Hand-over after today's visit. The customer is a specialist maker of massage furniture that sells through dealers. It wants a robotic massage chair for private living rooms, about 1,500 a year. The dealers demonstrate it, deliver it and repair it on site, so drives and covers must come off with hand tools.

**What it must do**
- Work the back from the neck down to the buttocks: kneading, tapping and vibration, with at least 100 N of pressure that can be turned down.
- Squeeze shoulders, arms, hips, calves and feet, and massage soles and calves.
- Warm the lower back and the calves.
- Recline, and lift and stretch each leg on its own.
- Carry a sitter of 150 kg, and fit people from 1.5 to 1.9 m tall.
- Survive somebody of 150 kg who stands up with both feet on the lowered footrests. The dealers say everyone does it.

**Limits**
- Upright: at most 1.8 m long, 0.95 m wide and 1.55 m high.
- It must recline fully when it stands 150 mm from a wall.
- At most 200 kg, and it must roll for cleaning.
- 230 V mains through a standard C14 inlet; rated load 600 W.
- Heated rooms with dust, children and pets. IEC 60335-1 and 60335-2-32 apply. Nothing that moves may trap a hand or an animal.
- Touch screen at the left hand; a dial, a USB-A socket and phone charging at the right. Music near the ears.

**Money**
Dealers will ask about €8,000, so the chair may cost €2,800 to make. Tooling has to pay for itself at this volume.

**Shop**
They weld, assemble and upholster in house. Regular suppliers cover castings, woodwork, sheet metal, plastics, extrusions, machining, pressings, foam, coating and electronics.

---

Three demands will shape this chair: full recline close to a wall, rollers that reach from neck to buttocks, and footrests that people stand on. I take 1,500 N for the sitter, whether seated or standing up.

**Reclining 150 mm from a wall**

The simplest recline is a fixed hinge under the seat. With 32° of tilt about the front hip pivot, the canopy's back would move about 300 mm behind the upright chair. That loses. I hang the body on two pairs of swing links instead. The front pair, 287 mm long, turns 42° and carries its hip pivots 187 mm forward while the body tilts 32°. The canopy then ends about 110 mm behind the upright outline.

The rear links are 397 mm long. At full recline they are still about 36° from lining up with the body's pivots, so they don't jam.

One self-locking actuator of 6,000 N pushes a lever on the front links' cross tube. Its arm about the foot pivots is at least 170 mm, which gives 1,020 N m. With 150 kg aboard I estimate 3,100 N of push and 5,000 N of pull at full recline, still to be tested. The cross tube is 48 x 4: 6,000 N x 444 mm / 4 over a section modulus of 5,620 mm³ gives 118 MPa of bending in S235, or about 125 MPa together with the lever's twist. The 30 x 3 tube at the rear, which carries no lever, would see 425 MPa here. A stroke of 135 mm at 4 to 7 mm/s takes 19 to 34 s.

**One track for back and seat**

A lead screw gives a straight travel, which would serve the back alone. An L-shaped track follows the body more closely, but needs straight and curved rails. I choose one arc of 790 mm pitch radius. Its 1,357 mm of rack divide into four equal lengths a side, so one mould makes all eight rails. They are glass-filled nylon with rack, wheel channel and a shelf for the energy chain in one piece. Each is located by a peg and screwed through slots, with 0.8 mm between lengths, because nylon swells.

The rails screw to two laser-cut side plates of 5 mm S235. A frame of bent tube would be lighter, but would need a bracket for every rail screw and pivot. In a plate these are holes from one cut, and there is no die to pay for. Round windows of 44 to 70 mm take a little weight out again.

The carriage climbs on two sintered pinions of 36 mm pitch diameter. It weighs about 11 kg: 108 N, plus some 36 N of rubbing, at 18 mm radius asks 2.6 N m. The worm gear motor gives 7 N m at 28 rpm, or 53 mm/s, and holds without a brake. If it failed, its worm would lock the carriage in the track, so its armature shaft ends in a 6 mm hexagon. From the lowest place the driven pinions have 1,150 mm of rack to climb, at 113 mm and 70 armature turns for each of their own: about 710 turns, for a cordless screwdriver with a flexible shaft.

A second worm motor tilts the cradle for depth: 10 N m through teeth of 18 to 72 makes 40 N m. The arms' tips lie 225 mm from the pivot along the track when drawn in, the worst place, so 178 N is available. The cradle's own weight takes about 30 N of that. Over 40° the tips rise 121 mm. Current limiting holds the rollers to 120 N. When the cradle is fully drawn in, steel noses rest on the chassis, so a heavy sitter doesn't load the gear.

For kneading, each arm rides on an eccentric slanted by 8°. The upper roller sits 218 mm out, so it swings ±30 mm sideways. Rubbing asks about 1 N m and flesh adds to it; the motor gives 7. For tapping, cranks of 2.5 mm rock the arms' tails. With 60 N on an arm, its crank needs up to 0.34 N m, and the belt-driven shaft has 0.54 N m at 600 rpm. A voice-coil exciter on each arm adds vibration.

A rigid seat pan would keep the rollers off the sitter, so he sits on an elastic cloth clamped to steel ledges. The pads over it, except the thin flap under the pillow, are hollow along the rollers' lane.

**Legs that are stood on**

Each leg has its own hinge, lift actuator and stretch actuator. Lifting offers 4,000 N on at least 44.6 mm, or 178 N m. A leg unit of about 23 kg and a lower leg of 9 kg, centred about 380 mm out with the foot extended, ask about 120 N m.

Standing is another matter. 1,500 N on one sole, 284 mm ahead of the hinge, makes 426 N m. Rather than a larger actuator, a wheel under each ankle stands on the floor when the leg is down, and a rib leads the load to it.

Knee to sole is about 0.27 of a person's height: 405 to 513 mm. The sole drums start 401 mm below the hinge and move out by 150 mm. The foot slides on two ground tubes, 20 x 3 in S355. A load of 17 kg, 444 mm beyond the lower yoke, gives 62 MPa in each. The stretch actuator's 750 N is ample against roughly 120 N of weight with the leg raised.

Three ribbed drums work each sole, geared together from one motor of 2 N m. That is 65 N at the drum, against about 24 N of rubbing under a slip cloth.

**Air, covers and cushions**

Squeezing by motor would need a drive at each place. One pump at 0.4 bar and sixteen valves serve every bladder. A calf bladder of 150 x 96 pushes with up to 576 N when it starts to open. On a lever of 95 mm, counting only the 150 mm of width behind the bladder, that puts about 137 MPa into a 4 mm wing, so the wings behind calves and feet are steel and the ABS outside them is only a cover.

The large shells are injection-moulded ABS. Thermoforming has cheaper tools, but every side shell needs six screw wells, and at this volume that means 18,000 glued wells a year. Moulding brings them along, and asks for one pull direction, draft and even walls of 2.5 to 4.4 mm. The frames are mostly sawn tube and laser-cut sheet, welded and powder coated; the carriage's sheet parts are zinc plated. The feet's gears and sleeves are moulded acetal, which runs dry. Cushions are leather drawn over moulded foam.

**Power, cables and trapped hands**

A bought 600 W supply gives 24 V and loses roughly a tenth. With both legs moving, the full massage would take 559 W and lifting 586 W, or about 615 and 645 W at the plug. So the controller moves only one leg at a time. Without the other's stretch drive the massage takes 559 - 36 = 523 W; without its lift and stretch drives, lifting takes 586 - 72 - 36 = 478 W. Pump and heaters rest while a leg lifts, and the carriage rests during recline.

The self-locking drives would leave the sitter where he is in a power cut. A 24 V battery in the base therefore draws in the feet, lowers the legs and raises the back, one drive after another, while he holds down the dial. At the slowest this takes 2 x 10 s at 36 W, 2 x 19 s at 72 W and 34 s at 72 W, or 5,900 J. With 17 W for the electronics over these 92 s it comes to 7,500 J, about 2.1 Wh. The battery holds 48 Wh, because it must also give 3.7 A. It charges only while the drives rest. One design of driver board, used three times, serves the carriage and both legs. Looms and hoses climb the rear links and bend on the pivots' axes, so their length stays the same. Loops behind the heel take the stretch.

At least 25 mm stays open over the base's flanks and hood, with safety edges there and on the front tube; strips guard the folding legs. A stop key on the tablet cuts all drives and vents the air.

**Building and repairing it**

Frames are welded and coated first. Carriage and legs are built on benches. The carriage runs into the track from the head's end, before stop screws and head bar go on. The base gets its links and the recline actuator, then the body goes on, followed by legs, lift actuators, cloth, pads, canopy and sides. For repair, the side insets pull off their magnets and uncover the screws. With the head end stripped, the carriage runs out again.

**Against the brief**

- Size: met, about 1,631 x 839 x 1,385 mm over canopy, toes and trims, within 1,800 x 950 x 1,550.
- Wall: met, about 110 of 150 mm.
- Mass: met at 175 of 200 kg.
- Rolling: missed until point 2 is done. It has two rear wheels, but the front must first be lifted off its levelling feet, a job for two people.
- Sitter of 150 kg: to be tested. Recline uses about five sixths of its actuator's pull.
- Heights of 1.5 to 1.9 m: to be tested with the legs raised, where 401 to 551 mm from hinge to sole leave only 4 mm in hand for the shortest; missed for tall people who sit upright with the legs down, where the floor stops the foot from extending and their knees stay up.
- Pressure: met at the rollers, with about 150 N available at the worst lever, held to 120 N; how much of it cloth and pads take up is to be tested.
- Reach: to be tested on the tallest. The upper rollers get about 850 mm up the cloth from the seat's crease; at 1.9 m the neck ends about 0.39 x 1,900 = 741 mm above the seat, and the cushions add up to 70. If that falls short, the travel must be longer. The lower ones work under the rear of the seat.
- Sole and calf massage, separate legs: met.
- Squeezing: missed at the shoulders. Every place has its cells, but vented they leave only 434 mm at the shoulders and 468 mm at the hips. Many men's shoulders measure about 500 mm, so these cells must become thinner or sit further out.
- Heat: mats at 45 °C in lumbar and calf pads; to be tested through the leather.
- Standing on the footrests: to be tested at 1,500 N with the wheels on the floor. In a reclined chair they hang clear. At full recline the sole lies about 430 mm ahead of the hinge, so 1,500 N would put about 14,500 N on the 4,000 N lift actuator; a stronger hold or an overload release must be worked out.
- 230 V and C14: met.
- 600 W: to be measured at the plug. The 24 V side takes at most 523 W, in a full massage with one leg moving; with roughly a tenth for the supply's losses that makes about 575 W.
- Controls, charging and sound: met, with speakers beside the head.
- Safety standards and trapping: missed under the feet until point 1 is done, and behind the canopy, which closes to 150 - 110 = 40 mm from the wall and needs an edge that backs off the recline before release; the rest is to be tested, as is dust in the supply's fan and the track.
- Service with hand tools: met while the travel motor runs, though reaching the carriage means removing the sides, canopy, cushions, cloth, head bar and upper stop screws. If that motor fails, the carriage is wound out by the hexagon on its shaft; reaching this with the carriage right under the seat is to be tested.
- Cost: not costed; parts, labour and the tools' share at 1,500 a year must be set against €2,800 before release. One rail mould, one driver board, laser-cut frames without dies and repeated bought motors serve it.

Another limit stays open. With the body upright, the feet may extend fully only above about 35° of lift, or they would meet the floor; the controller needs a lock for this, which isn't in the model yet.

The model that follows has neither the edges nor the castors yet; all three points hold up its release:

1. Nothing guards the gap to the floor as a foot comes down, whether the lift, the stretch or the rising back brings it: each foot needs a safety edge round its underside and wheel that stops that drive and backs it off. Over the last few millimetres, too narrow for a child's finger, it must be ignored, or the wheel would never stand on the floor; whether it feels a finger before the wheel does has to be tested.
2. Braked castors must replace the front levelling feet. The tubes above these feet stand only 30 mm off the floor, too low for a castor, so a place for them has to be worked out; whether they hold while someone stands up has to be tested.
3. Will the customer accept that the chair doesn't fit tall people who sit upright with the legs down?

design.py (build123d, millimetres) builds the pieces and their assembly, and ends with product, the parts list, where each made piece names the folder of its shop programs. Its other words: bodies: what moves as one, the first standing still; joins: how the copies of a body hold; joints: a tree, each at 0 in the pose drawn; stops: copies that meet at the end of a range; loops: pins that close a linkage; couples: gears, screws, belts and cables; cables: drawn only; order: each copy with the way it comes from, and how far; show: about six seconds of the product at work; bends: pressed aside as the other moves; carries: the load of its use; yearly: how many are made in a year; spec: the ratings, loads, sizes and flows of such a product; drives: what moves each axis; tools: tool points with their payload. Part 1 of 6:

FILE: design.py
import math
from collections import defaultdict
from functools import cache
from itertools import accumulate

from build123d import *
# x runs toward the sitter's left, y from the toes backward, z up. Side views are given as (y, z), leg views as (v, w): v backward, w up the shin.

# ---------------------------------------------------------------- track and recline
TRACK_Y, TRACK_Z = 800, 1040  # centre of the track; spine and seat are followed by one arc
MODULE, PINION_TEETH, RACK_TEETH = 2, 18, 216
RACK_R, TRACK_START = 790, -14  # pitch radius; angles count from straight down toward the head
TOOTH = math.degrees(math.pi * MODULE / RACK_R)
TRACK_ARC = RACK_TEETH * TOOTH  # 1,357 of track
AXLE_R, AXLE_HALF = RACK_R - MODULE * PINION_TEETH / 2, 7
PARK = TRACK_START + 152 * TOOTH - AXLE_HALF  # the rollers rest behind the shoulder blades
TRAVEL = (-6, 76)
RAIL_IN, RAIL_WALL, RAIL_CHANNEL, RACK_W, RAIL_SCREW_R, RAIL_PLAY = 732, 3, 15, 8, 743, 1.2  # RAIL_PLAY: beside the pinions
RAILS, RAIL_GAP, RAIL_PEG, RAIL_SLOT, STOP_OVER, PLATE_OVER = 4, 0.8, 6, 2.4, 0.8, 2  # a peg locates each length of rail, which swells into its gaps and slots; the last two are degrees beyond the rack
RAIL_ARC, RAIL_SCREW_TURNS = TRACK_ARC / RAILS, (-10, -3.5, 3.5, 10)
RAIL_MIDDLES = [TRACK_START + (k + 0.5) * RAIL_ARC for k in range(RAILS)]
RAIL_SCREWS = [(RAIL_SCREW_R, middle + turn) for middle in RAIL_MIDDLES for turn in RAIL_SCREW_TURNS]
TRACK_STOPS = [(AXLE_R, TRACK_START - STOP_OVER), (AXLE_R, TRACK_START + TRACK_ARC + STOP_OVER)]  # with head bar and upper stops off, the carriage runs out of the track
CHAIN_D, CHAIN_BEND, CHAIN_ANCHOR, CHAIN_APEX = 15, 28, 35, 14  # the energy chain: height, radius, angles of its fixed end and of its bend at rest
LIMIT_MAGNETS, LIMIT_MAGNET_L = [(802, end + 3) for end in TRAVEL], 22
GUIDE_D, GUIDE_W, GUIDE_PLAY = 28, 11, 0.3
FRONT_FOOT, FRONT_HIP, REAR_FOOT, REAR_HIP = (594, 80), (800, 280), (1280, 80), (1125, 446)  # ends of the swing links; the rear pair is long enough to stay well short of its dead point
LINK_X, LINK_T, LINK_W, FRONT_TUBE, FRONT_WALL, REAR_TUBE, FRONT_TUBE_AT, REAR_TUBE_AT = 222, 8, 40, 48, 4, 30, 105, 46  # each pivot has 1 of room inside and 2 outside, for powder and the scatter of welded widths
RECLINE_ANCHOR, RECLINE_PIN, RECLINE, LIFT = (1030, 50), (742, 196), 42, 90  # the front swing's turn, which tilts the body by 32; the legs' turn
LOOM_SLOT, TIES_AT, TIED_LOOM, TIED_HOSE = 245, (100, 215), (13, 5), (12, -6)  # looms and air lines climb the rear links
ROUND_WALL, KNEE_WALL, STALK_WALL, SPACER_D, SPACER_WALL = 3, 2.5, 3, 17, 1.5
PIVOT_D, PIVOT_THREAD, BOSS_D, BOSS_L, SPIGOT_D = 12, 10, 25, 20, 16

# ---------------------------------------------------------------- base
TUBE, TUBE_WALL, BASE_X, BASE_Z, BASE_FRONT, BASE_REAR = 40, 3, 185, 50, 520, 1605
CROSS_Y = (BASE_FRONT + TUBE / 2, RECLINE_ANCHOR[0] + TUBE, BASE_REAR - TUBE / 2)
OUTRIGGER_Y, OUTRIGGER_END, TAB_T, TAB_H, TAB_HOLE_Z = (CROSS_Y[0], 1400), 299, 3, 80, 95
LUG_L, LUG_T, WHEEL_D, WHEEL_W, WHEEL_Y, FOOT_X, FOOT_Y = 50, 15, 48, 18, 1540, 275, OUTRIGGER_Y[0]
EDGE_H, FRONT_EDGE_L, HOOD_EDGE_L, HOOD_EDGE_Y, FLANK_EDGE = 10, 490, 340, 1150, (540, 1340)  # safety edges; at least 25 stays open over each
PAN_T, PAN_FRONT, PAN_Z, TUBE_LOW, EARTH_AT, EARTH_T = 3, CROSS_Y[1] + TUBE / 2, 35, BASE_Z - TUBE / 2, (135, 1440), 0.8
SUPPLY_AT, SUPPLY_HOLES, PUMP_AT, PUMP_HOLES, MAIN_BOARD_AT = (-49, 1497), (150, 50), (95, 1340), 80, (-67, 1340)
BATTERY, BATTERY_AT, BATTERY_HOLES = (124, 78, 34), (90, 1200), 112  # brings the sitter up after a power cut
CLIP_H, PAN_CLIPS, WAY_D, HOSE_WAY_D, PUMP_BARBS = 50, ((88, 1535), (-30, 1140)), 16, 10, ((45, 14), (45, -14))
INLET_X, INLET_Z, INLET_CUT, INLET_HOLES = 110, 92, (47.5, 27.5), 40
BOOT_L, BOOT_T, BOOT_LEADS = 34, 1.5, ((-8, 6), (10, 3))  # the mains lead and the earth wire leave the inlet's boot: x, diameter
MAIN_PLUGS = {"supply": (95, 48, 0), "pump": (14, 62), "left light": (-14, 62), "right light": (-25, 62), "front edge": (-45, 62), "hood edge": (-56, 62), "left edge": (-67, 62), "right edge": (-78, 62), "recline": (77, -61), "battery": (12, -61), "carriage": (58, -60), "left loom": (26, -61), "right loom": (-60, -61)}  # with a third number: it lies at the edge, and faces that way
DRIVER_PLUGS = {"feed": (-41.5, -32, 270), "motor 1": (-22, -32, 270), "motor 2": (21, -32, 270), "motor 3": (41.5, -32, 270), "motor 4": (60, 9, 0), "valves": (-41, 26), "left arm": (-24, 26), "right arm": (-9, 26), "sensor": (18, 26), "width": (30, 26), "scan": (42, 26)}
MAIN_BOARD, DRIVER_BOARD, BOARD_T, BOARD_EDGE, STANDOFF = (190, 140), (120, 64), 1.6, 4.5, 6

# ---------------------------------------------------------------- body frame
PLATE_X, PLATE_T, PLATE_R, PLATE_FRONT, PLATE_TOP, PLATE_CHIN = 195, 5, 822, 555, 455, 246
SEAT, LUMBAR, BACK = (-12, 560), (23, 612), (58, 560)  # the planes of the back cloth: angle, distance from the track's centre
CREASE = LUMBAR[0] - SEAT[0]
CLOTH_T, CLOTH_R, CLOTH_HALF, CLOTH_NECK, CLOTH_FRONT = 1, 2, 272, 215, 158
LEDGE_T, LEDGE_W, LEDGE_FRONT, LEDGE_TOP, LEDGE_SCREW_X = 3, 75, 124, 262, 257
CLAMP_T, CLAMP_W, CLOTH_LIP = 3, 20, 240
LEDGE_SCREWS = [*((SEAT, along) for along in range(-110, 231, 68)), (LUMBAR, -50), (LUMBAR, 50), *((BACK, along) for along in range(-220, 245, 116))]
KNEE, KNEE_TUBE, KNEE_TUBE_Z, KNEE_LUG_T, KNEE_BOSS_D = (480, 525), 30, 502, 6, 28
KNEE_TUBE_HALF, STRAP_AT, STRAP_W, STRAP_SCREW_X, FRONT_SCREW_X = 247, (10, 29, 70), 30, 130, 150
RIB, RIB_WALL, HIP_RIB, BACK_RIB = (40, 20), 2, (-82, 180), (-142, 52)  # the ribs' ends, from the pivots that pass through them
POSTS, POST_D, POST_SPIGOT, POST_COLLAR, POST_FLOAT = ((690, 342), (960, 405), (1248, 598), (1385, 820)), 20, 13, (12, 20, 1.5), (3, 0.4, 3, 3)  # the second post locates the mouldings; round the others they float
PLATE_CLIPS, PLATE_WAY = (((1156, 472), 30), ((890, 372), 0), ((600, 400), 0), ((1405, 765), 60)), (712, 39)  # clips with the loom's heading; the way in, by radius and angle
LIFT_ANCHOR, HEAD_BAR_AT, HEAD_BAR_W, HEAD_BAR_LEG, BODY_VALVE_AT, VALVE_HOLES = (783, 440), 437, 30, 50, (1310, 690), 60
WINDOWS = ((700, 410, 50), (1050, 428, 44), (1185, 525, 50), (1335, 765, 44), (1455, 885, 70))  # lightening holes: y, z, diameter

# ---------------------------------------------------------------- carriage; y toward the seat, z toward the sitter
AXLE_Y, CARRIAGE_R = AXLE_R * math.sin(math.radians(AXLE_HALF)), AXLE_R * math.cos(math.radians(AXLE_HALF))
QUENCH_R = 0.6  # inside corners of the hardened gears
HEX, HEX_PLAY, HUB_D, STUB_D, TIGHT = 12, 0.1, 20, 10, 0.01  # TIGHT: a bearing's seat, k5
CHASSIS_X, CHASSIS_T, CHASSIS_END, CHASSIS_TOP, TIE_AT, TIE_D = 164, 4, -140, 46, (122, -24), 12
PINION_X, HUB_L, AXLE_SHOULDER = PLATE_X - RAIL_CHANNEL - RAIL_PLAY - RACK_W, 13, PLATE_X - RAIL_CHANNEL - RAIL_PLAY + 0.5
CHEEK_X, CHEEK_T, SECTOR_X, SECTOR_T, SECTOR_TEETH, DEPTH = 24, 5, 90, 10, 72, 40
CHEEK_R, NOSE_L, NOSE_RELIEF = 37, 40, 4  # drawn in, the cradle rests by its cheeks' noses on the chassis' end wall, which then bears the sitter
DEPTH_AT, DEPTH_LEAN = (AXLE_Y - MODULE * (SECTOR_TEETH + PINION_TEETH) / 2, 0), 20
KNEAD_AT, TAP_AT, TAP_MOTOR_AT, TAP_MOTOR_HOLES, TAP_MOTOR_D, BELT_SETTING = (0, 25), (-58, -28), (26, -28), 26, 42, 2
SLANT, THROW, ARM_X, SEAT_D, SEAT_L, COLLAR_D, COLLAR_L, CROSS_PIN, CROSS_PIN_X = 8, 2, 66, 20, 12, 27, 14, 3, 53
KNEAD_STUB_D, KNEAD_END, BORE_END = 11.5, 2, 3.5  # the shaft and the eccentric's blind bore end so far past the arm's bearing centre
CIRCLIP_T, CIRCLIP_GROOVE, SEAT_NOSE, KNEAD_SHOULDER, KNEAD_SPACER = 1.2, (19, 1.3), 3, 43, 23  # DIN 471, 20 x 1.2
ARM_T, ARM_ROOT, ARM_TIP, ARM_TAIL, ARM_HUB_D, ARM_PCD, EXCITER_AT, ARM_STOP = 6, (-3, -5), (-131, 75), (-58, 0), 60, 51, (-56, 34), 22  # the arms lean toward the head
VANE_T, VANE_R, WIDTH_SENSOR_AT, SCAN_SENSOR_AT = 8, 27, (0, 3), (-94, 62)  # one sensor reads the rollers' width; a rocker that tips over the shoulder covers the other's face
SCAN_D, SCAN_PITCH, SCAN_L = 8, 1, 22
ROCKER_HALF, ROCKER_RISE, ROCKER_SWING, ROCKER_GAP, ROLLER_D, ROLLER_W = 60, 30, (-15, 50), 1.1, 52, 29  # the rocker levels on the back at any depth
ARM_BOSS_D, ARM_BOSS_L = 20, 11.7  # the rocker lies outside its arm, so that the rollers leave the spine free; its pivot turns in two bushes
TAP_SHAFT_D, TAP_JOURNAL, TAP_HALF, CRANK, BALL_W, BALL_SPACER, SOCKET_END = 17, 15, 57, 2.5, 9, 3, 30
TAP_FLANGE, TAP_SHOULDER, TAP_SEAT = 1.1, 22.7, 6  # F6802
SMALL_PULLEY, LARGE_PULLEY, BELT_PITCH, BELT_W, BELT_X, SET_SCREW_Z, SET_SCREW_L = 20, 60, 2, 6, 37, -8, 5

# ---------------------------------------------------------------- bought drives
RECLINE_DRIVE = dict(closed=323, stroke=135, tube=38, can=46, can_l=92, can_turn=90)  # the actuators are ordered to length: their end switches stop each motion at the ends of its range
LIFT_DRIVE = dict(closed=263, stroke=94, tube=30, can=38, can_l=80)
STRETCH_DRIVE = dict(closed=270, stroke=150, tube=26, can=30, can_l=58)
ROD_D, ROD_PIN, FORK_GAP, LEVER_T, EYE_ROOM = 20, 10, 6.4, 6, 10
E_CLIPS = {10: (8, 16, 1), 12: (9, 18.5, 1.1)}  # DIN 6799 by pin: groove, outside, thickness
LARGE_GEAR_MOTOR = dict(half=28, wide=48, worm=30, can=42, can_l=77, holes=40, thread=5, hexagon=HEX)
SMALL_GEAR_MOTOR = dict(half=21, wide=32, worm=19, can=26, can_l=55, holes=30, thread=4, hexagon=10)
WIND_HEX, WIND_L = 6, 10  # the end of the travel motor's armature shaft

# ---------------------------------------------------------------- legs
LEG_X, SHIN = 133, 10
CALF_X, CALF_T, CALF_WEB, CALF_TOP, CALF_END, BRACE_W = 89, 3, -72, -8, -235, 16
KNEE_ROOM = 1.7  # a bush's flange and its play
KNEE_FORK = (CALF_X - CALF_T - KNEE_ROOM - KNEE_LUG_T, CALF_X + KNEE_LUG_T + KNEE_ROOM)  # each ear of the calf turns between two lugs
LIFT_ARM, LIFT_ARM_TURN, YOKE_T, YOKE_HALF, YOKE_LOW = 66, 50, 6, 76, -106
GUIDE_X, GUIDE_V, GUIDE_TUBE, GUIDE_END, SHELVES, STRETCH_ANCHOR = 62, -12, 20, -445, (-201, -281), -440
STRETCH_PIN = STRETCH_ANCHOR + STRETCH_DRIVE["closed"]
GUIDE_GROUND, GUIDE_NOSE = 19.96, 5  # f7; the holes of yokes and shelves are reamed in line after welding
YOKE_WAY, FOOT_WAY, FOOT_CLIP, FOOT_HOSE_WAY, PINCH_STRIP_W = (28, -34), (36, -372), (30, -320), (-62, -372), -400
FOOT_X_OUT, FOOT_T, FOOT_WEB, FOOT_TOP, FOOT_LOW, FOOT_FRONT = 83, 5, 13, -396, -486, -330
SOLE_TEETH, SOLE_W, SOLE_FIRST, SOLE_DRUM_D, SOLE_DRUM_HALF, SOLE_HUB_HALF, SOLE_GEAR_X, SOLE_GEAR_HUB = 32, -432, -152, 62, 45, 48.5, 89, 5
SOLE_SEAT_X, SOLE_SLEEVE_T, SOLE_SPACER_D, FOOT_BACK_T, GEAR_COVER_R, GEAR_COVER_H, GEAR_VALLEY = FOOT_X_OUT + TAP_FLANGE, 2, 14, 3, 39, 15, 27
DECK_T, DECK_W, DECK_NOSE, HEEL_V, HEEL_TOP, SOLE_RISE, SOLE_CLAMP_T = 2, -408, -390, -84, -290, 7, 3  # the drums stand SOLE_RISE proud of the deck
DECK_SCREWS = [(side * 67, v) for side in (-1, 1) for v in (-110, -190, -254, -318)]
FLOOR_T, FOOT_RIB_H, SHOE_SCREW_X = 2.5, 20, 121.4
SOLE_V = [SOLE_FIRST - k * MODULE * SOLE_TEETH for k in range(3)]
CALF_HEAD_W, CALF_HEAD_D, CALF_BOARD_W, CALF_VALVE_W = STRETCH_PIN, 96, -46, -45  # a driver reaches the head's spindle through the stretch pin's hole
SOLE_MESH = [v + MODULE * SOLE_TEETH / 2 for v in SOLE_V[1:]]  # the posts pass between the gears
HEEL_WHEEL, POD_STANDOFF = (FOOT_WEB + PLATE_T + LUG_L, -476), 35
SHOE_SCREWS, HEEL_SCREWS, GEAR_COVER_SCREW = [(SOLE_MESH[1], SOLE_W + side * GEAR_VALLEY) for side in (1, -1)], ((SOLE_MESH[0], SOLE_W + GEAR_VALLEY), (-25, -410)), (SOLE_MESH[0], SOLE_W - GEAR_VALLEY)
SOLE_WHEEL_W = FOOT_LOW - FLOOR_T - LUG_L
SOLE_WHEEL = ((KNEE[1] - WHEEL_D / 2 + SOLE_WHEEL_W * math.cos(math.radians(SHIN))) / math.sin(math.radians(SHIN)), SOLE_WHEEL_W)  # with the leg down it stands on the floor, under the ankle
POD_POST_D = 12
LINER_T, LINER_SCREWS, KNEE_PAD_V = 4, ((-47, -20), (-52, -60)), -42
LINER_ROOT, WALL_MAGNET = [(-125, -100), (-48, -62), (-48, -222), (-125, -232)], (-228, -185)
CALF_WALL = [(-30, -2), (-75, 8), (-129, 8), (-186, -22), (-236, -92), (-262, -170), (-264, -215), (-248, -240), (-222, -243), (-200, -226), (-160, -180), (-118, -120), (-70, -84), (-34, -66), (-27, -40)]
CALF_BOLSTER = [(-106, -14), (-135, -4), (-185, -28), (-232, -95), (-256, -170), (-257, -212), (-240, -234), (-195, -236), (-125, -234), (-106, -215), (-104, -120)]
HEEL_COVER = [(12, -135), (-10, -112), (-70, -104), (-108, -125), (-156, -186), (-212, -250), (-268, -316), (-303, -364), (-305, -392), (-292, -435), (-270, -485), (-250, -496), (-130, -496), (-10, -494), (12, -476), (13, -300)]
BADGE, BADGE_R, BADGE_T, BADGE_FRAME, HEEL_CREASE = (-176, -398), 38, 1.5, 4, ((-278, -392), (-110, -308))
SHOE_HALF, SHOE_LOW, SHOE_REAR, SHOE_NOSE, SEAM_W, SEAM_SLOPE, CAP_L, CAP_H = 121, -510, -205, -402, -415, 38, 218, 30
SCOOP, SCOOP_RIM = [(-356, -462), (-338, -478), (-283, -472), (-312, -392), (-340, -432)], 6
FOOT_BOLSTER = [(-105, -386), (-100, -330), (-112, -280), (-160, -268), (-225, -282), (-275, -322), (-312, -366), (-305, -387), (-210, -389)]
FOOT_BOLSTER_SCREWS = [(v, SOLE_W + GEAR_VALLEY) for v in SOLE_V]

# ---------------------------------------------------------------- shells
CARRIER_WALL, SHELL_WALL, WALL, TRIM, INSET_T, GLUE = 4.4, 4, 3, 2.5, 3.5, 0.2
JOINT_W, JOINT_DEEP, STITCH_W, STITCH_DEEP = 2, 0.6, 2, 0.3  # panel lines in the mouldings; seams in the leather
SEAM_X, INNER_X, POCKET_FLOOR, POCKET_DRAFT = 355, 275, 12, 2
SIDE = [(292, 185), (300, 257), (316, 339), (339, 419), (367, 494), (409, 582), (455, 645), (513, 692), (629, 761), (749, 817), (875, 864), (1024, 906), (1218, 941), (1380, 968), (1475, 983), (1512, 982), (1530, 950), (1542, 870), (1540, 765), (1503, 654), (1430, 556), (1319, 457), (1194, 371), (1055, 303), (884, 247), (689, 205), (537, 182), (400, 165), (328, 157), (301, 162)]
SIDE_MIDDLE, SIDE_CROWN = (900, 580), 58
SIDE_ROUND = [8, 10, 10, 10, 10, 12, 22, 40, 48, 50, 50, 46, 22, 12, 10, 8, 10, 12, 12, 12, 12, 12, 12, 12, 12, 12, 12, 10, 8, 8]  # how far the carrier's edge rounds in at each point
INSET = [(342, 399), (352, 440), (366, 478), (380, 490), (423, 521), (480, 561), (613, 651), (766, 738), (930, 811), (1119, 882), (1248, 920), (1292, 938), (1312, 948), (1380, 958), (1440, 965), (1446, 945), (1428, 869), (1403, 763), (1337, 655), (1216, 538), (1069, 440), (899, 357), (769, 325), (687, 324), (616, 338), (561, 367), (497, 427), (470, 455), (452, 459), (432, 453), (385, 424), (352, 402)]
ACCENT = [(336, 391), (440, 453), (463, 454), (483, 436), (325, 351)]
SPEAR = [(486, 505), (606, 565), (724, 607), (949, 671), (1124, 712), (1290, 744), (1290, 740), (1200, 711), (949, 652), (723, 590), (580, 539), (488, 501)]
SPEAR_LENS = [(582, 538), (723, 588.5), (949, 650.5), (1200, 709.5), (1181, 696.5), (949, 633), (723, 572), (580, 529)]
SPEAR_LAMP, SIDE_SCREWS = (860, 617), ((760, 700), (1000, 765))
MAGNET, INSET_MAGNETS = 10, ((450, 495), (580, 451), (825, 375), (880, 732), (1107, 497), (1190, 792), (1320, 705))
SIDE_FRAME_NOSE, SIDE_FRAME_T, SIDE_FRAME_BAR = ((470, 560), (380, 250)), 3, 56
ARM_LEDGE, ARM_ROOF = ((698, 652), (1122, 745)), ((634, 700), (1038, 815))
POCKET = [(330, 604), (500, 578), (686, 570), *ARM_LEDGE, (1140, 800), (1140, 1010), (1038, 1010), *ARM_ROOF[::-1], (500, 678), (400, 700)]
CANOPY_AT, CANOPY_TILT, LINING_T, MOUNT_H, MOUNT_T, EAR_T = (1020, 912), 9.4, 14, 2, 6, 3
CANOPY_SIZES = [(0, 371, -150, 632), (150, 346, -110, 628), (309, 287, -20, 605), (424, 304, 60, 350), (424, 40, 250, 330)]  # height, half width, front, rear
CANOPY_PLANS = ([(0, 0), (0.7, 0.03), (0.97, 0.12), (1, 0.25), (0.995, 0.52), (0.975, 0.78), (0.93, 0.885), (0.72, 0.962), (0.38, 0.994), (0, 1)], [(0, 0), (0.7, 0.03), (0.97, 0.12), (1, 0.25), (0.992, 0.52), (0.95, 0.76), (0.87, 0.87), (0.68, 0.952), (0.36, 0.992), (0, 1)])
CANOPY_MOUTH = [(3, -2), (54, 44), (135, 116), (206, 192), (259, 273), (288, 332), (305, 380), (322, 440)]
CANOPY_BOSSES, CANOPY_EDGE, LINING_SEAM_X = ((360, 150), (352, 430)), 20, 260
COVER_R, COVER_HALF, COVER_CORNER, COVER_IN, COVER_FROM, COVER_MIDDLE, COVER_TO = PLATE_R + PLATE_T + 0.2 + SHELL_WALL, 272, 55, 752, 8.5, 47, 87  # its front edge clears the recline rod
GRILLE_T, BEZEL_W, SPEAKER_X, SPEAKER_DEPTH, SPEAKER_AT, SPEAKER_SCREWS = 2, 5, 298, 46, (1335, 1058), ((1290, 1044), (1408, 1098))
SPEAKER_POD = [(1236, 1052), (1258, 1094), (1340, 1125), (1446, 1140), (1472, 1126), (1438, 1064), (1364, 1009), (1292, 1002), (1252, 1017)]
CONTROL_POD, CONTROL_DEPTH, CONTROL_SCREWS, DIAL_Y, USB_Z = [(556, 602), (557, 620), (570, 628), (612, 628), (650, 618), (675, 596), (668, 580), (615, 579), (564, 584)], 52, ((592, 594), (650, 598)), 606, 605
CHARGER = [(432, 596), (462, 630), (500, 648), (540, 648), (546, 628), (544, 588), (510, 585)]
STALK_D, STALK_FOOT, STALK_KNEE, STALK_TOP, STALK_BEND = 14, (260, 546, 497), 822, (242, 622, 888), 80
SOCKET_D, SOCKET_BORE, SOCKET_FLOOR, SOCKET_DEPTH, SOCKET_SCREW_Z = 26, 14.25, 10, 48, 37
TABLET, TABLET_T, HOLDER_T = (232, 124), 10, 14
FLANK_X, FLANK_DEPTH, SKIRT_X, SKIRT_DEPTH, SKIRT_WALL = OUTRIGGER_END + TAB_T, 16, 324, 14, 3.5
FLANK = [(506, 40), (500, 100), (506, 132), (530, 144), (690, 168), (884, 200), (1040, 202), (1085, 201), (1135, 186), (1190, 177), (1345, 160), (1410, 142), (1445, 90), (1452, 42), (1436, 25), (1200, 24), (800, 24), (524, 25)]
SKIRT = [(527, 48), (513, 112), (520, 143), (548, 152), (680, 166), (805, 180), (845, 178), (880, 164), (970, 118), (1045, 79), (1080, 66), (1125, 61), (1300, 58), (1418, 56), (1440, 44), (1436, 29), (1415, 24), (1200, 26), (800, 31), (560, 34), (536, 36)]
SKIRT_SCREWS, GLOW_AT = ((590, 100), (880, 90), (1300, 43)), (1170, 46)
HOOD = [(0, 900), (230, 902), (290, 925), (296, 990), (296, 1250), (296, 1410), (302, 1470), (324, 1522), (336, 1572), (331, 1618), (298, 1640), (150, 1643), (0, 1643)]
HOOD_Z, HOOD_H, HOOD_FRONT, HOOD_SCREW_Y = 26, 130, 1136, (1360, 1535)
HOOD_PANEL = [(130, 1180), (130, 1416), (184, 1456), (192, 1500), (224, 1562)]  # half of the panel line on its top
RIVET_NUTS = {4: (6, 9, 1, 10), 10: (13, 17, 1.5, 21)}  # hole, head, its height, length
RIVET_NUT_D, RIVET_NUT_T = RIVET_NUTS[4][0], RIVET_NUTS[4][2]

# ---------------------------------------------------------------- upholstery
LEATHER, BACKER_T, WELT, HOSE, APRON_HALF, APRON_T = 1.2, 3, 3, 6, 250, 2
SEAT_BASE, SEAT_CUSHION, LUMBAR_PAD, CALF_PAD, KNEE_PAD, HEEL_PAD = (470, 400, 24), (456, 380, 44), (470, 164, 28), (104, 220, 26), (150, 108, 20), (140, 110, 12)  # width, length, height
BACK_PAD, BACK_PAD_H = [(0, -366), (170, -366), (226, -352), (242, -290), (242, -100), (242, 60), (236, 200), (218, 305), (170, 352), (85, 369), (0, 372)], 52  # halves, seen from the sitter
HEAD_FLAP, HEAD_FLAP_H = [(0, -235), (150, -235), (200, -222), (220, -160), (224, -40), (214, 90), (196, 190), (160, 222), (80, 228), (0, 228)], 9
PILLOW, PILLOW_H = [(0, -162), (90, -160), (150, -142), (182, -85), (186, 10), (172, 100), (144, 152), (80, 161), (0, 162)], 32
LANE_HALF, LANE_TOP, LANE_SKIN = 110, 410, 6  # over the rollers the pads are hollow under a thin skin of foam
SEAT_AT, CUSHION_AT, BACK_PAD_AT, HEAD_FLAP_AT, PILLOW_AT, CUSHION_WELT, PILLOW_WELT = 45, 38, 120, 205, 260, 2, 4
LOWER_FLAP, UPPER_FLAP = (98, 490, 17), (62, 400, 14)
HIP_BOLSTER = [(694, 526), (694, 562), (708, 592), (745, 611), (890, 636), (1040, 659), (1092, 655), (1114, 615), (1106, 556), (1078, 514), (1015, 480), (935, 460), (800, 486), (716, 505)]
WAIST_WING = [(1084, 700), (1104, 713), (1150, 728), (1200, 738), (1216, 716), (1190, 662), (1150, 606), (1130, 608), (1126, 646), (1106, 676)]
WAIST_QUILT = [((1136, 648), (1200, 716)), ((1120, 684), (1156, 720)), ((1124, 706), (1166, 650)), ((1162, 718), (1186, 684))]
OUTER_PETAL = [(1135, 778), (1092, 820), (1084, 870), (1100, 925), (1150, 985), (1200, 1004), (1258, 994), (1296, 935), (1256, 850), (1204, 770), (1170, 760)]
INNER_PETAL = [(1165, 800), (1136, 835), (1134, 885), (1152, 930), (1200, 972), (1250, 984), (1292, 972), (1300, 935), (1258, 855), (1222, 800), (1195, 786)]
HIP_H, PETAL_H, CALF_BOLSTER_H, FOOT_BOLSTER_H = 30, 18, 26, 24  # the padded domes, which stand on their gussets
GUSSET_H, GUSSET_W, GUSSET_OUT, FILM = 8, 9, 1, 0.3  # ten pleats, which open by 80
HIP_HOSE, WAIST_HOSE, PETAL_HOSE, CALF_HOSE, FOOT_HOSE = (1020, 566), (1172, 700), (1205, 890), (-166, -125), (-136, -338)
NIPPLE_HOLE, NIPPLE_L, FLAP_NIPPLE = 8, 8, 20  # FLAP_NIPPLE: from the arm slot's floor
BLADDERS = {"Hip": (280, 96, 3, 75), "Waist": (76, 40, 6, 70), "Outer shoulder": (150, 100, 2, 50), "Inner shoulder": (120, 80, 2, 40), "Calf": (150, 96, 2, 45), "Foot": (136, 76, 2, 40), "Lower arm": (400, 80, 2, 35), "Upper arm": (330, 45, 3, 30)}  # length, width, chambers, stroke
BLADDER_PLACES = {"Hip": (HIP_HOSE, 3, 95), "Waist": (WAIST_HOSE, 60, 16), "Outer shoulder": (PETAL_HOSE, 65, 0), "Inner shoulder": (PETAL_HOSE, 65, 0), "Calf": (CALF_HOSE, 85, 16), "Foot": (FOOT_HOSE, 0, 44)}  # nipple, heading, how far the nipple lies from the middle
FLAPS = {"Lower": (ARM_LEDGE, 172, LOWER_FLAP[0], (-100, 100)), "Upper": (ARM_ROOF, 215, UPPER_FLAP[0], (0,))}  # wall, place along it, width, nipples
MAT_T, MATS = 1, {"Lumbar": ((360, 100), (0, 0), (-168, 0)), "Calf pad": ((48, 64), (0, 50), (0, 50))}  # heating mats: size, middle, lead
SIDE_ENTRY, CHARGER_LEAD, POD_LEAD, CALF_HOSE_WAY, CALF_FEED_WAY, CALF_LEAD_WAY = (1120, 440), (505, 615), (622, 604), (-48, -37), (0, -86), (62, -118)


# ---------------------------------------------------------------- sculpted forms
def neighbours(points):
    return zip(points[-1:] + points[:-1], points, points[1:] + points[:1])


def outward(points):
    """The unit normal at each point of a closed outline."""
    way = math.copysign(1, sum(p[0] * b[1] - b[0] * p[1] for _, p, b in neighbours(points)))
    return [(way * (b[1] - a[1]) / math.dist(a, b), way * (a[0] - b[0]) / math.dist(a, b)) for a, _, b in neighbours(points)]


def inset(points, by):
    """The outline drawn in by one amount, or by one for each point."""
    by = by if isinstance(by, list) else [by] * len(points)
    return [(p[0] - n[0] * d, p[1] - n[1] * d) for p, n, d in zip(points, outward(points), by)]


def shrunk(points, about, across, along=None):
    """The outline scaled about a point."""
    return [(about[0] + (u - about[0]) * across, about[1] + (v - about[1]) * (along or across)) for u, v in points]


def both_halves(half):
    """A closed outline from its half at u > 0, whose ends lie on the centre line."""
    return half + [(-u, v) for u, v in half[-2:0:-1]]


def spans(points, like):
    """The cubic spans of a smooth closed curve through points, paced by the chords of the outline like."""
    chords = [math.dist(p, b) for _, p, b in neighbours(like)]
    slopes = [[(b[k] - a[k]) / (c0 + c1) for k in range(3)] for (a, _, b), (c0, c1, _) in zip(neighbours(points), neighbours(chords))]
    return [[p, tuple(p[k] + s[k] * c / 3 for k in range(3)), tuple(b[k] - t[k] * c / 3 for k in range(3)), b] for (_, p, b), (_, s, t), c in zip(neighbours(points), neighbours(slopes), chords)]


def lifted(points, height):
    return [(u, v, height) for u, v in points]


def contour(points, like):
    return Wire([Edge.make_bezier(*span) for span in spans(points, like)])


def net(rows, wall):
    """The control net of the rows, or of the face that lies one wall inside them."""
    normals, out = [outward(points) for _, points in rows], []
    leans = [[math.atan2((p[0] - q[0]) * n[0] + (p[1] - q[1]) * n[1], h1 - h0) for p, q, n in zip(a, b, ns)] for (h0, a), (h1, b), ns in zip(rows, rows[1:], normals)]
    for k, (height, points) in enumerate(rows):
        row = []
        for i, (p, n) in enumerate(zip(points, normals[k])):
            below, above = leans[max(k - 1, 0)][i], leans[k][i] if k < len(leans) else math.pi / 2
            reach = wall / math.cos((above - below) / 2)
            drawn, sunk = (reach * math.cos((above + below) / 2), reach * math.sin((above + below) / 2)) if k else (wall / math.cos(above), 0)
            row.append((p[0] - n[0] * drawn, p[1] - n[1] * drawn, height - sunk))
        out.append(row)
    return out


def patches(grid, like):
    """Rings of Bezier patches over a control net, and its flat crown; seven rows make two tiers."""
    tiers = [grid[:4], grid[3:]] if len(grid) == 7 else [grid]
    return [*(Face.make_bezier_surface(list(column)) for tier in tiers for column in zip(*(spans(row, like) for row in tier))), Face(contour(grid[-1], like))]


def dome(rows, under=0):
    """A smooth solid that rises from the first row (height, outline) to a flat crown at the last; the rows between pull it like a spline's handles. Its face lies under the rows by so much."""
    grid, like = net(rows, under), rows[0][1]
    return Solid(Shell([Face(contour(grid[0], like)), *patches(grid, like)]))


def hollow(rows, wall, under=0):
    """The dome as a shell that is open at its rim."""
    outer, inner, like = net(rows, under), net(rows, under + wall), rows[0][1]
    return Solid(Shell([Face(contour(outer[0], like), [contour(inner[0], like)]), *patches(outer, like), *patches(inner, like)]))


def tub(points, height, edge):
    """Rows of a flat-topped shell whose edge rounds in by so much."""
    edge = edge if isinstance(edge, list) else [edge] * len(points)
    return [(0, points), (0.6 * height, inset(points, [0.025 * height + 0.08 * e for e in edge])), (height, inset(points, [0.025 * height + 0.45 * e for e in edge])), (height, inset(points, [0.025 * height + e for e in edge]))]


def puff(points, height, crown=0.5):
    """Rows of a cushion that swells to a small crown."""
    middle = [(min(p[k] for p in points) + max(p[k] for p in points)) / 2 for k in (0, 1)]
    return [(h * height, shrunk(points, middle, k)) for h, k in ((0, 1), (0.7, 0.98), (1, 0.6 + 0.4 * crown), (1, crown))]


def border(points, width):
    """A narrow band just inside a smooth outline."""
    return smooth(points).make_holes([smooth(inset(points, width)).outer_wire()])


def framed(points, width, corner):
    """A narrow band just outside a polygon."""
    return rounded(mitred(points, width), corner + width).make_holes([rounded(points, corner).outer_wire()])


def line_between(a, b, width):
    return rounded(corner_list(0, math.dist(a, b), -width / 2, width / 2)).moved(Pos(*a) * Rot(Z=math.degrees(math.atan2(b[1] - a[1], b[0] - a[0]))))


def grooves(rows, deep, *faces):
    """Seams that follow the dome's face, where these narrow faces lie under it."""
    floor = dome(rows, deep)
    return [prism(face, 1, rows[-1][0] + 2) - floor for face in faces]


def pad(size, corner, edge):
    """Rows of a rectangular pad (width, length, height) with round corners, and a flat top inside its edge."""
    points = soft_rectangle(*size[:2], corner)
    return [(h * size[2], shrunk(points, (0, 0), 1 - 2 * e / size[0], 1 - 2 * e / size[1])) for h, e in ((0, 0), (0.65, 0.05 * size[2]), (1, 0.4 * edge), (1, edge))]


def soft_rectangle(width, length, corner):
    return [(a * (width / 2 - corner) + corner * cos(90 * k + t), b * (length / 2 - corner) + corner * sin(90 * k + t)) for k, (a, b) in enumerate(((1, 1), (-1, 1), (-1, -1), (1, -1))) for t in (0, 45, 90)]


# ---------------------------------------------------------------- plain forms
def sin(degrees):
    return math.sin(math.radians(degrees))


def cos(degrees):
    return math.cos(math.radians(degrees))


def tan(degrees):
    return math.tan(math.radians(degrees))


def smooth(points):
    return facing_up(Face(contour(lifted(points, 0), points)))


def rounded(points, radius=0):
    """A polygon whose corners have one radius, or each its own as a third number."""
    edges, ends = [], []
    for a, p, b in neighbours(list(points)):
        r, (a, p, b) = p[2] if len(p) > 2 else radius, (Vector(*q[:2]) for q in (a, p, b))
        back, on = (a - p).normalized(), (b - p).normalized()
        half = math.acos(back.dot(on)) / 2
        reach = r / math.tan(half)
        ends.append((p + back * reach, p + on * reach))
        if r:
            edges.append(Edge.make_three_point_arc(ends[-1][0], p + (back + on).normalized() * (r / math.sin(half) - r), ends[-1][1]))
    return facing_up(Face(Wire(edges + [Edge.make_line(p[1], b[0]) for _, p, b in neighbours(ends)])))


def facing_up(face):
    return face if face.normal_at().Z > 0 else -face


def belted(circles):
    """The outline that a belt takes round circles (u, v, radius), given anticlockwise."""
    turns = [math.degrees(math.atan2(b[1] - p[1], b[0] - p[0]) - math.acos((p[2] - b[2]) / math.dist(p[:2], b[:2]))) for _, p, b in neighbours(circles)]
    rim = lambda c, turn: (c[0] + c[2] * cos(turn), c[1] + c[2] * sin(turn))
    edges = []
    for (_, p, b), (before, after, _) in zip(neighbours(circles), neighbours(turns)):
        edges += [Edge.make_three_point_arc(rim(p, before), rim(p, before + (after - before) % 360 / 2), rim(p, after)), Edge.make_line(rim(p, after), rim(b, after))]
    return facing_up(Face(Wire(edges)))


def hexagon(flats):
    return rounded([(flats / 3 ** 0.5 * cos(60 * k), flats / 3 ** 0.5 * sin(60 * k)) for k in range(6)])


def hex_core(flats, tight, wide):
    """A moulded hexagon bore that has its size at z = tight and opens by half a degree."""
    return drafted(hexagon(flats), tight, hexagon(flats + 2 * abs(wide - tight) * tan(0.55)), wide)


def prism(face, low, high):
    return Solid.extrude(face.moved(Pos(0, 0, low)), (0, 0, high - low))


def brick(x, y, z):
    """The box between pairs of coordinates."""
    return Solid.make_box(*(abs(b - a) for a, b in (x, y, z)), Plane((min(x), min(y), min(z))))


def peg(at, d, low, high, draft=0):
    """A round peg along z that has the diameter d at low and widens upward by the draft."""
    plane, top = Plane((*at, low)), d / 2 + (high - low) * tan(draft)
    return Solid.make_cone(d / 2, top, high - low, plane) if draft else Solid.make_cylinder(d / 2, high - low, plane)


def turned(profile):
    """The solid that a profile (radius, z) sweeps about z."""
    return Solid.revolve(Face(Wire.make_polygon([(r, 0, z) for r, z in profile])), 360, Axis.Z)


def drafted(low_face, low, high_face, high):
    return Solid.make_loft([low_face.outer_wire().moved(Pos(0, 0, low)), high_face.outer_wire().moved(Pos(0, 0, high))], ruled=True)


def mitred(points, by):
    """A polygon whose sides are moved out by so much."""
    way = math.copysign(1, sum(p[0] * b[1] - b[0] * p[1] for _, p, b in neighbours(points)))
    sides = [Vector(b[1] - p[1], p[0] - b[0]).normalized() * way for _, p, b in neighbours(points)]
    return [tuple(Vector(*p) + (m + n) * (by / (1 + m.dot(n))))[:2] for p, (m, n, _) in zip(points, neighbours(sides))]


def corners(width, length, at=(0, 0)):
    return [(at[0] + a * width / 2, at[1] + b * length / 2) for a in (-1, 1) for b in (-1, 1)]


def board_holes(size, at=(0, 0)):
    """One in each corner; the main board has three more across its middle."""
    return corners(size[0] - 2 * BOARD_EDGE, size[1] - 2 * BOARD_EDGE, at) + [(at[0], at[1] + k * (size[1] / 2 - BOARD_EDGE)) for k in (-1, 0, 1) if size == MAIN_BOARD]


def mirrored(shape):
    with BuildPart() as other_hand:
        add(shape)
        mirror(about=Plane.XY, mode=Mode.REPLACE)
    return other_hand.part


def gear(teeth, first=0, last=None, backlash=0.2):
    """Involute teeth of 20 degrees, tooth 0 along x; with last, a sector of them that is closed through the centre."""
    pitch = MODULE * teeth / 2
    base, root, tip = pitch * cos(20), pitch - 1.25 * MODULE, pitch + MODULE
    involute = lambda r: math.degrees(math.tan(a := math.acos(min(base / r, 1))) - a)
    half = lambda r: 90 / teeth - math.degrees(backlash / 2 / pitch) + involute(pitch) - involute(r)
    low, edges = max(base, root), []
    spot = lambda r, turn: (r * cos(turn), r * sin(turn))
    for k in range(first, teeth if last is None else last + 1):
        turn = 360 * k / teeth
        for side in (-1, 1):
            edges.append(Edge.make_three_point_arc(*(spot(r, turn + side * half(r)) for r in (low, (low + tip) / 2, tip))))
            if low > root:
                edges.append(Edge.make_line(spot(root, turn + side * half(low)), spot(low, turn + side * half(low))))
        edges.append(Edge.make_line(spot(tip, turn - half(tip)), spot(tip, turn + half(tip))))
        if k != last:
            edges.append(Edge.make_line(spot(root, turn + half(low)), spot(root, turn + 360 / teeth - half(low))))
    if last is not None:
        edges += [Edge.make_line((0, 0), spot(root, 360 * k / teeth + side * half(low))) for k, side in ((first, -1), (last, 1))]
    return facing_up(Face(Wire.combine(edges)[0]))


def allowance(angle, radius, t):
    return math.radians(angle) * (radius + k_factor(radius, t) * t)


def k_factor(radius, t):
    return 0.38 if radius <= t else 0.43 if radius <= 3 * t else 0.5


def folded(flat, t, lines, angle, radius):
    """A flat blank folded up along the lines x = const; what lies at x = 0 stays flat."""
    box, width, parts = flat.bounding_box(), allowance(angle, radius, t), []
    sheet = prism(flat, 0, t)
    strip = lambda a, b: sheet & brick((a, b), (box.min.Y - 1, box.max.Y + 1), (-1, t + 1))
    ends = [box.min.X - 1, *(x + side * width / 2 for x in sorted(lines) for side in (-1, 1)), box.max.X + 1]
    for a, b in zip(ends[::2], ends[1::2]):
        side = 0 if a < 0 < b else math.copysign(1, a)
        if not side:
            parts += strip(a, b).solids()
            continue
        root = (a if side > 0 else b) - side * width
        hinge = Axis((root, 0, t + radius), (0, -side, 0))
        parts += [s.moved(Pos(-side * width, 0, 0)).rotate(hinge, angle) for s in strip(a, b).solids()]
        for zone in strip(root, root + side * width).solids():
            span = zone.bounding_box()
            parts.append(Solid.revolve(Face(Wire.make_polygon([(root, span.min.Y, 0), (root, span.max.Y, 0), (root, span.max.Y, t), (root, span.min.Y, t)])), angle, hinge))
    return parts[0].fuse(*parts[1:]).clean()


def channel_line(half, t):
    """Where the bends of a channel lie in its blank; half is its outer half width, and the inner radius is one thickness."""
    return half - 2 * t + allowance(90, t, t) / 2


def channel_leg(half, t, out):
    """Where a point of a channel's leg, so far out from the web's outer face, lies in the blank."""
    return channel_line(half, t) + allowance(90, t, t) / 2 + out - 2 * t


def polar(radius, turn):
    """The point (y, z) at that radius and angle of the track."""
    return TRACK_Y + radius * sin(turn), TRACK_Z - radius * cos(turn)


def on_plane(plane, along, under=0):
    """The point (y, z) on a plane of the back cloth, so far toward the head from the foot of its normal."""
    y, z = polar(plane[1] + under, plane[0])
    return y + along * cos(plane[0]), z + along * sin(plane[0])


def to_crease(plane, other, under=0):
    """How far along a plane it meets its neighbour."""
    return (other[1] + under - (plane[1] + under) * cos(CREASE)) / sin(other[0] - plane[0])


def between(a, b, distance):
    return tuple(p + (q - p) * distance / math.dist(a, b) for p, q in zip(a, b))


# ---------------------------------------------------------------- standard parts and bought units
HEADS = {("ISO7380", 4): (7.6, 2.2), ("ISO7380", 5): (9.5, 2.75), ("ISO7380", 6): (10.5, 3.3), ("ISO7380", 8): (14, 4.4), ("ISO7045", 3): (5.6, 2.4), ("ISO7045", 4): (8, 3.1), ("TAPPING", 4.2): (8, 3.5)}
COARSE = {3: 0.5, 4: 0.7, 5: 0.8, 6: 1, 8: 1.25, 10: 1.5}


@cache
def make_screw(standard, d, length):
    head, high = HEADS[standard, d]
    point = (0.8 * d, 0.1 * d) if standard == "TAPPING" else (0.12 * d, 0.38 * d)
    with BuildPart() as screw:
        add(turned([(0, -length), (point[1], -length), (d / 2, point[0] - length), (d / 2, 0), (head / 2, 0), (head / 2, 0.4 * high), (0.28 * head, high), (0, high)]))
        add(prism(hexagon(0.55 * d), 0.4 * high, high), mode=Mode.SUBTRACT)
    return screw.part


@cache
def make_set_screw(d, length):
    with BuildPart() as screw:
        add(turned([(0, -length), (0.38 * d, -length), (d / 2, 0.12 * d - length), (d / 2, 0), (0, 0)]))
        add(prism(hexagon(d / 2), -d / 2, 0), mode=Mode.SUBTRACT)
    return screw.part


@cache
def make_nut(d, flats, high):
    with BuildPart() as nut:
        extrude(hexagon(flats), high)
        add(peg((0, 0), d, 0, high), mode=Mode.SUBTRACT)
    return nut.part


@cache
def make_shoulder_screw(d, length):
    """ISO 7379; the origin is the end of the shoulder, and the thread points to -z."""
    head, high, thread, reach = {8: (13, 5.5, 6, 11), 12: (18, 9, 10, 16)}[d]
    with BuildPart() as screw:
        add(turned([(0, -reach), (thread / 2, -reach), (thread / 2, 0), (d / 2 - 0.02, 0), (d / 2 - 0.02, length), (head / 2, length), (head / 2, length + high), (0, length + high)]))
        add(prism(hexagon(d / 2), length + high / 2, length + high), mode=Mode.SUBTRACT)
    return screw.part


@cache
def make_bush(bore, outside, length, flange, lip=1):
    """The flange stands on z = 0 and the body points to -z; it is sold oversize for an H7 seat."""
    with BuildPart() as bush:
        add(turned([(bore / 2 + 0.03, lip), (flange / 2, lip), (flange / 2, 0), (outside / 2 + 0.02, 0), (outside / 2 + 0.02, lip - length), (bore / 2 + 0.03, lip - length)]))
    return bush.part


@cache
def make_ring(bore, outside, length):
    with BuildPart() as ring:
        add(turned([(bore / 2, 0), (outside / 2, 0), (outside / 2, length), (bore / 2, length)]))
    return ring.part


def make_post_collar():
    sleeve, flange, t = POST_COLLAR
    with BuildPart() as collar:
        add([make_ring(POST_THREAD + 0.4, sleeve, POST_STEP), make_ring(POST_THREAD + 0.4, flange, t).moved(Pos(0, 0, POST_STEP))])
    return collar.part


def make_inner_race(bore, outside, width):
    return make_ring(bore, bore + 0.32 * (outside - bore), width)


def make_outer_race(bore, outside, width):
    return make_ring(bore + 0.32 * (outside - bore) + 0.1, outside, width)


def make_flanged_race(bore, outside, width):
    with BuildPart() as ring:
        add([make_outer_race(bore, outside, width), make_ring(outside - 1, outside + 2, TAP_FLANGE)])
    return ring.part

def make_circlip():
    groove = CIRCLIP_GROOVE[0] / 2
    with BuildPart() as clip:
        with BuildSketch():
            with Locations((0, 0.5)):
                Circle(groove + 2.1)
            with Locations((0, -groove - 1.2)):
                Rectangle(11.6, 4)
            Circle(groove, mode=Mode.SUBTRACT)
            Rectangle(3.6, 2 * groove, align=(Align.CENTER, Align.MAX), mode=Mode.SUBTRACT)
            with Locations((-3.8, -groove - 1.2), (3.8, -groove - 1.2)):
                Circle(1, mode=Mode.SUBTRACT)
        extrude(amount=CIRCLIP_T)
    return clip.part


@cache
def make_magnet():
    with BuildPart() as magnet:
        add(peg((0, 0), MAGNET, 0, MAGNET))
    return magnet.part


@cache
def make_grommet(hole, bore, panel):
    """The quick-fit kind for thick plate: pushed in from one side until its bead springs out. The plate lies under z = 0."""
    lip, bead = hole / 2 + 2.5, hole / 2 + 0.7
    with BuildPart() as grommet:
        add(turned([(bore / 2, 2), (lip, 2), (lip, 0), (hole / 2, 0), (hole / 2, -panel), (bead, -panel), (bead - 1, -panel - 2), (bore / 2, -panel - 2)]))
    return grommet.part


def make_rivet_nut(d):
    hole, head, high, length = RIVET_NUTS[d]
    with BuildPart() as nut:
        add(turned([(d / 2 + 0.35, high), (head / 2, high), (head / 2, 0), (hole / 2, 0), (hole / 2, -length), (d / 2, -length), (d / 2, -0.5 * length), (d / 2 + 0.35, -0.5 * length)]))
    return nut.part


def make_loom_clip():
    """The loom runs along y."""
    with BuildPart() as clip:
        add(peg((0, 0), 8.5, 0, CLIP_H - 12))
        with Locations(Pos(0, 0, CLIP_H) * Rot(90, 0, 0)):
            Cylinder(14, 10)
            Cylinder(11, 10, mode=Mode.SUBTRACT)
        add(peg((0, 0), 3.4, 0, 15), mode=Mode.SUBTRACT)
    return clip.part


def make_cable_tie():
    """Drawn round a rear link, its loom and its air line."""
    half = LINK_W / 2
    bundle = [(0, -half), (LINK_T, -half), (LINK_T + 8, -9), (LINK_T + 10, 2), (LINK_T + 10, 8), (LINK_T, half), (0, half)]
    with BuildPart() as tie:
        with BuildSketch():
            add(rounded(mitred(bundle, 1.3), 1.3))
            add(rounded(bundle), mode=Mode.SUBTRACT)
        extrude(amount=2.4, both=True)
        add(brick((0, LINK_T), (half + 0.5, half + 5.6), (-4, 4)))
    return tie.part


def make_heating_mat(name):
    with BuildPart() as mat:
        with BuildSketch():
            RectangleRounded(*MATS[name][0], 6)
        extrude(amount=MAT_T)
    return mat.part


def make_pinch_strip(length):
    with BuildPart() as strip:
        with BuildSketch(Plane.YZ):
            add(rounded([(-8, 0, 0), (8, 0, 0), (7, EDGE_H, 5), (-7, EDGE_H, 5)]))
        extrude(amount=length / 2, both=True)
    return strip.part


@cache
def make_grooved_pin(d, grip):
    groove, _, clip = E_CLIPS[d]
    with BuildPart() as pin:
        end = -grip - clip - 0.05
        add(turned([(0, 3), (0.7 * d, 3), (0.7 * d, 0), (d / 2 - 0.03, 0), (d / 2 - 0.03, -grip), (groove / 2, -grip), (groove / 2, end), (d / 2 - 0.03, end), (d / 2 - 0.03, end - 1.5), (d / 2 - 1, end - 2.5), (0, end - 2.5)]))
    return pin.part


@cache
def make_e_clip(groove, outside, t):
    with BuildPart() as clip:
        with BuildSketch():
            Circle(outside / 2)
            Circle(groove / 2, mode=Mode.SUBTRACT)
            Rectangle(outside, 0.84 * groove, align=(Align.MIN, Align.CENTER), mode=Mode.SUBTRACT)
        extrude(amount=t)
    return clip.part


@cache
def make_standoff(thread, length, flats):
    """Male-female; it stands on z = 0 with its stud below."""
    with BuildPart() as standoff:
        extrude(hexagon(flats), length)
        add(peg((0, 0), thread, -6, 0))
        add(peg((0, 0), thread, max(length - 14, 1), length), mode=Mode.SUBTRACT)
    return standoff.part


def make_actuator(closed, stroke, tube, can, can_l, can_turn=0):
    """Case, worm gear and motor; the rear eye is the origin, its pin lies along y and the rod points to +z."""
    offset, mouth = (tube + can) / 2 + 3, closed - 30
    motor = (-offset * cos(can_turn), -offset * sin(can_turn))
    with BuildPart() as case:
        with BuildSketch(Plane.XY.offset(27)):
            add(belted([(0, 0, tube / 2 + 3), (*motor, can / 2 + 3)]))
        extrude(amount=31)
        with BuildSketch(Plane.XZ):
            add(rounded([(-13, 28), (-13, -13, 12), (13, -13, 12), (13, 28)]))
            Circle(PIVOT_D / 2 + 0.1, mode=Mode.SUBTRACT)
        extrude(amount=4.5, both=True)
        add([peg((0, 0), tube, 58, mouth), peg(motor, can, 58, 58 + can_l)])
        add(peg((0, 0), ROD_D + 0.3, 60, mouth), mode=Mode.SUBTRACT)
    return case.part


def make_actuator_rod(closed, **_):
    with BuildPart() as rod:
        add(peg((0, 0), ROD_D, 62, closed + 10))
        chamfer(rod.edges().group_by(Axis.Z)[-1], 1.5)
        add(brick((-ROD_D, ROD_D), (-FORK_GAP / 2, FORK_GAP / 2), (closed - 24, closed + 10)), mode=Mode.SUBTRACT)
        with Locations(Pos(0, 0, closed) * Rot(90, 0, 0)):
            Cylinder(ROD_PIN / 2 + 0.05, 2 * ROD_D, mode=Mode.SUBTRACT)
    return rod.part


@cache
def make_gear_motor(half, wide, worm, can, can_l, holes, thread, hexagon):
    """Worm gear case with its motor along +x; the hollow output lies along z, and both faces have four tapped pads."""
    with BuildPart() as case:
        extrude(rounded(corner_list(-half, half, -half, worm + can / 2), 8), wide / 2 - 3, both=True)
        add([peg(at, 2 * thread, -wide / 2, wide / 2) for at in corners(holes, holes)])
        with Locations(Pos(half + can_l / 2, worm, 0) * Rot(0, 90, 0)):
            Cylinder(can / 2, can_l)
        add([peg(at, thread, side * wide / 2 - 10 * (side > 0), side * wide / 2 + 10 * (side < 0)) for at in corners(holes, holes) for side in (-1, 1)], mode=Mode.SUBTRACT)
        Cylinder(0.75 * hexagon + 0.05, wide, mode=Mode.SUBTRACT)
        Cylinder(half - 3, 10, mode=Mode.SUBTRACT)  # room of the worm wheel
    return case.part


@cache
def make_gear_motor_output(half, wide, **sizes):
    with BuildPart() as output:
        Cylinder(0.75 * sizes["hexagon"], wide - 6)
        Cylinder(half - 3.5, 9.8)
        extrude(hexagon(sizes["hexagon"]), wide, both=True, mode=Mode.SUBTRACT)
    return output.part


def make_travel_gear_motor():
    """By the hexagon on its armature shaft the carriage is wound out if the motor fails."""
    with BuildPart() as case:
        add(make_gear_motor(**LARGE_GEAR_MOTOR))
        with Locations(Pos(LARGE_GEAR_MOTOR["half"] + LARGE_GEAR_MOTOR["can_l"], LARGE_GEAR_MOTOR["worm"], 0) * Rot(0, 90, 0)):
            add(prism(hexagon(WIND_HEX), -1, WIND_L))
    return case.part


def corner_list(u0, u1, v0, v1):
    return [(u0, v0), (u1, v0), (u1, v1), (u0, v1)]


def make_tap_motor():
    with BuildPart() as motor:
        add([peg((0, 0), TAP_MOTOR_D, -66, 0), peg((0, 0), 13, 0, 3)])
        fillet(motor.edges().group_by(Axis.Z)[0], 3)
        add([peg((0, 0), 5.1, -60, 3), peg((0, 0), 20, -50, -14), *(peg((side * TAP_MOTOR_HOLES / 2, 0), 4, -7, 0) for side in (-1, 1))], mode=Mode.SUBTRACT)
    return motor.part


def make_tap_rotor():
    with BuildPart() as rotor:
        add([peg((0, 0), 5, -59.5, BELT_X - CHEEK_X + 12), peg((0, 0), 19, -49.8, -14.2)])
    return rotor.part


SET_SCREW_WAYS = ((0, 1, 0), (-1, 0, 0))


def pulley_radius(teeth):
    return teeth * BELT_PITCH / math.tau - 0.25


def make_pulley(teeth, bore, screw):
    r, hub = pulley_radius(teeth), bore / 2 + SET_SCREW_L + 0.5
    with BuildPart() as pulley:
        add(turned([(bore / 2 + 0.01, -11.5), (hub, -11.5), (hub, -4.5), (r + 2, -4.5), (r + 2, -3.5), (r, -3.5), (r, 3.5), (r + 2, 3.5), (r + 2, 4.5), (bore / 2 + 0.01, 4.5)]))
        add([Solid.make_cylinder(screw / 2, hub + 1, Plane((0, 0, SET_SCREW_Z), z_dir=way)).split(Plane(Vector(way) * screw / 2, z_dir=way)) for way in SET_SCREW_WAYS], mode=Mode.SUBTRACT)
    return pulley.part


def make_belt():
    with BuildPart() as belt:
        with BuildSketch():
            for out, mode in ((1, Mode.ADD), (0, Mode.SUBTRACT)):
                add(belted([(*TAP_AT, pulley_radius(LARGE_PULLEY) + out), (*TAP_MOTOR_AT, pulley_radius(SMALL_PULLEY) + out)]), mode=mode)
        extrude(amount=BELT_W / 2, both=True)
    return belt.part


def make_rod_end(female):
    """M6; the ball's centre is the origin, its bore lies along y and the shank points to -z."""
    with BuildPart() as eye:
        Cylinder(9 if female else 10, 6.75, rotation=(90, 0, 0))
        add(turned([(0, -8), (3.3, -8), (5, -13), (5, -SOCKET_END), (3, -SOCKET_END), (3, -17), (0, -17)]) if female else peg((0, 0), 6, -36, -8))
        Sphere(6.38, mode=Mode.SUBTRACT)
    return eye.part


def make_rod_end_ball():
    with BuildPart() as ball:
        Sphere(6.35)
        Box(13, 13, BALL_W, mode=Mode.INTERSECT)
        Cylinder(3, BALL_W, mode=Mode.SUBTRACT)
    return ball.part


def make_stud_unit(d, high, thread, reach):
    """A round unit that stands on z = 0 and is screwed in by its stud: exciter, heater, sensor."""
    with BuildPart() as unit:
        add([peg((0, 0), d, 0, high), peg((0, 0), thread, -reach, 0)])
        fillet(unit.edges().group_by(Axis.Z)[-1], d / 10)
    return unit.part


def make_scan_sensor():
    """A threaded barrel; its lock nut stands on z = 0, and its sensing face lies flush with the far side of the arm."""
    with BuildPart() as sensor:
        extrude(hexagon(13), 4)
        add(peg((0, 0), SCAN_D, -ARM_T, SCAN_L - ARM_T))
    return sensor.part


def make_panel_unit(d, length, flange, high):
    """A round unit that is pushed into a panel's hole up to its flange: lamp, socket, dial."""
    with BuildPart() as unit:
        add([peg((0, 0), d, -length, 0), peg((0, 0), flange, 0, high)])
        chamfer(unit.edges().group_by(Axis.Z)[-1], high / 4)
    return unit.part


def make_spear_lamp():
    return make_panel_unit(8, SHELL_WALL, 12, 6)


def make_usb_socket():
    with BuildPart() as socket:
        add(make_panel_unit(16, 16, 19, 2))
        add(brick((-2.6, 2.6), (-6.3, 6.3), (-7, 2)), mode=Mode.SUBTRACT)  # USB type A
    return socket.part


def make_levelling_foot():
    with BuildPart() as foot:
        add(turned([(0, 0), (20, 0), (20, 6), (12, 12), (5, 12), (5, 52), (0, 52)]))
    return foot.part
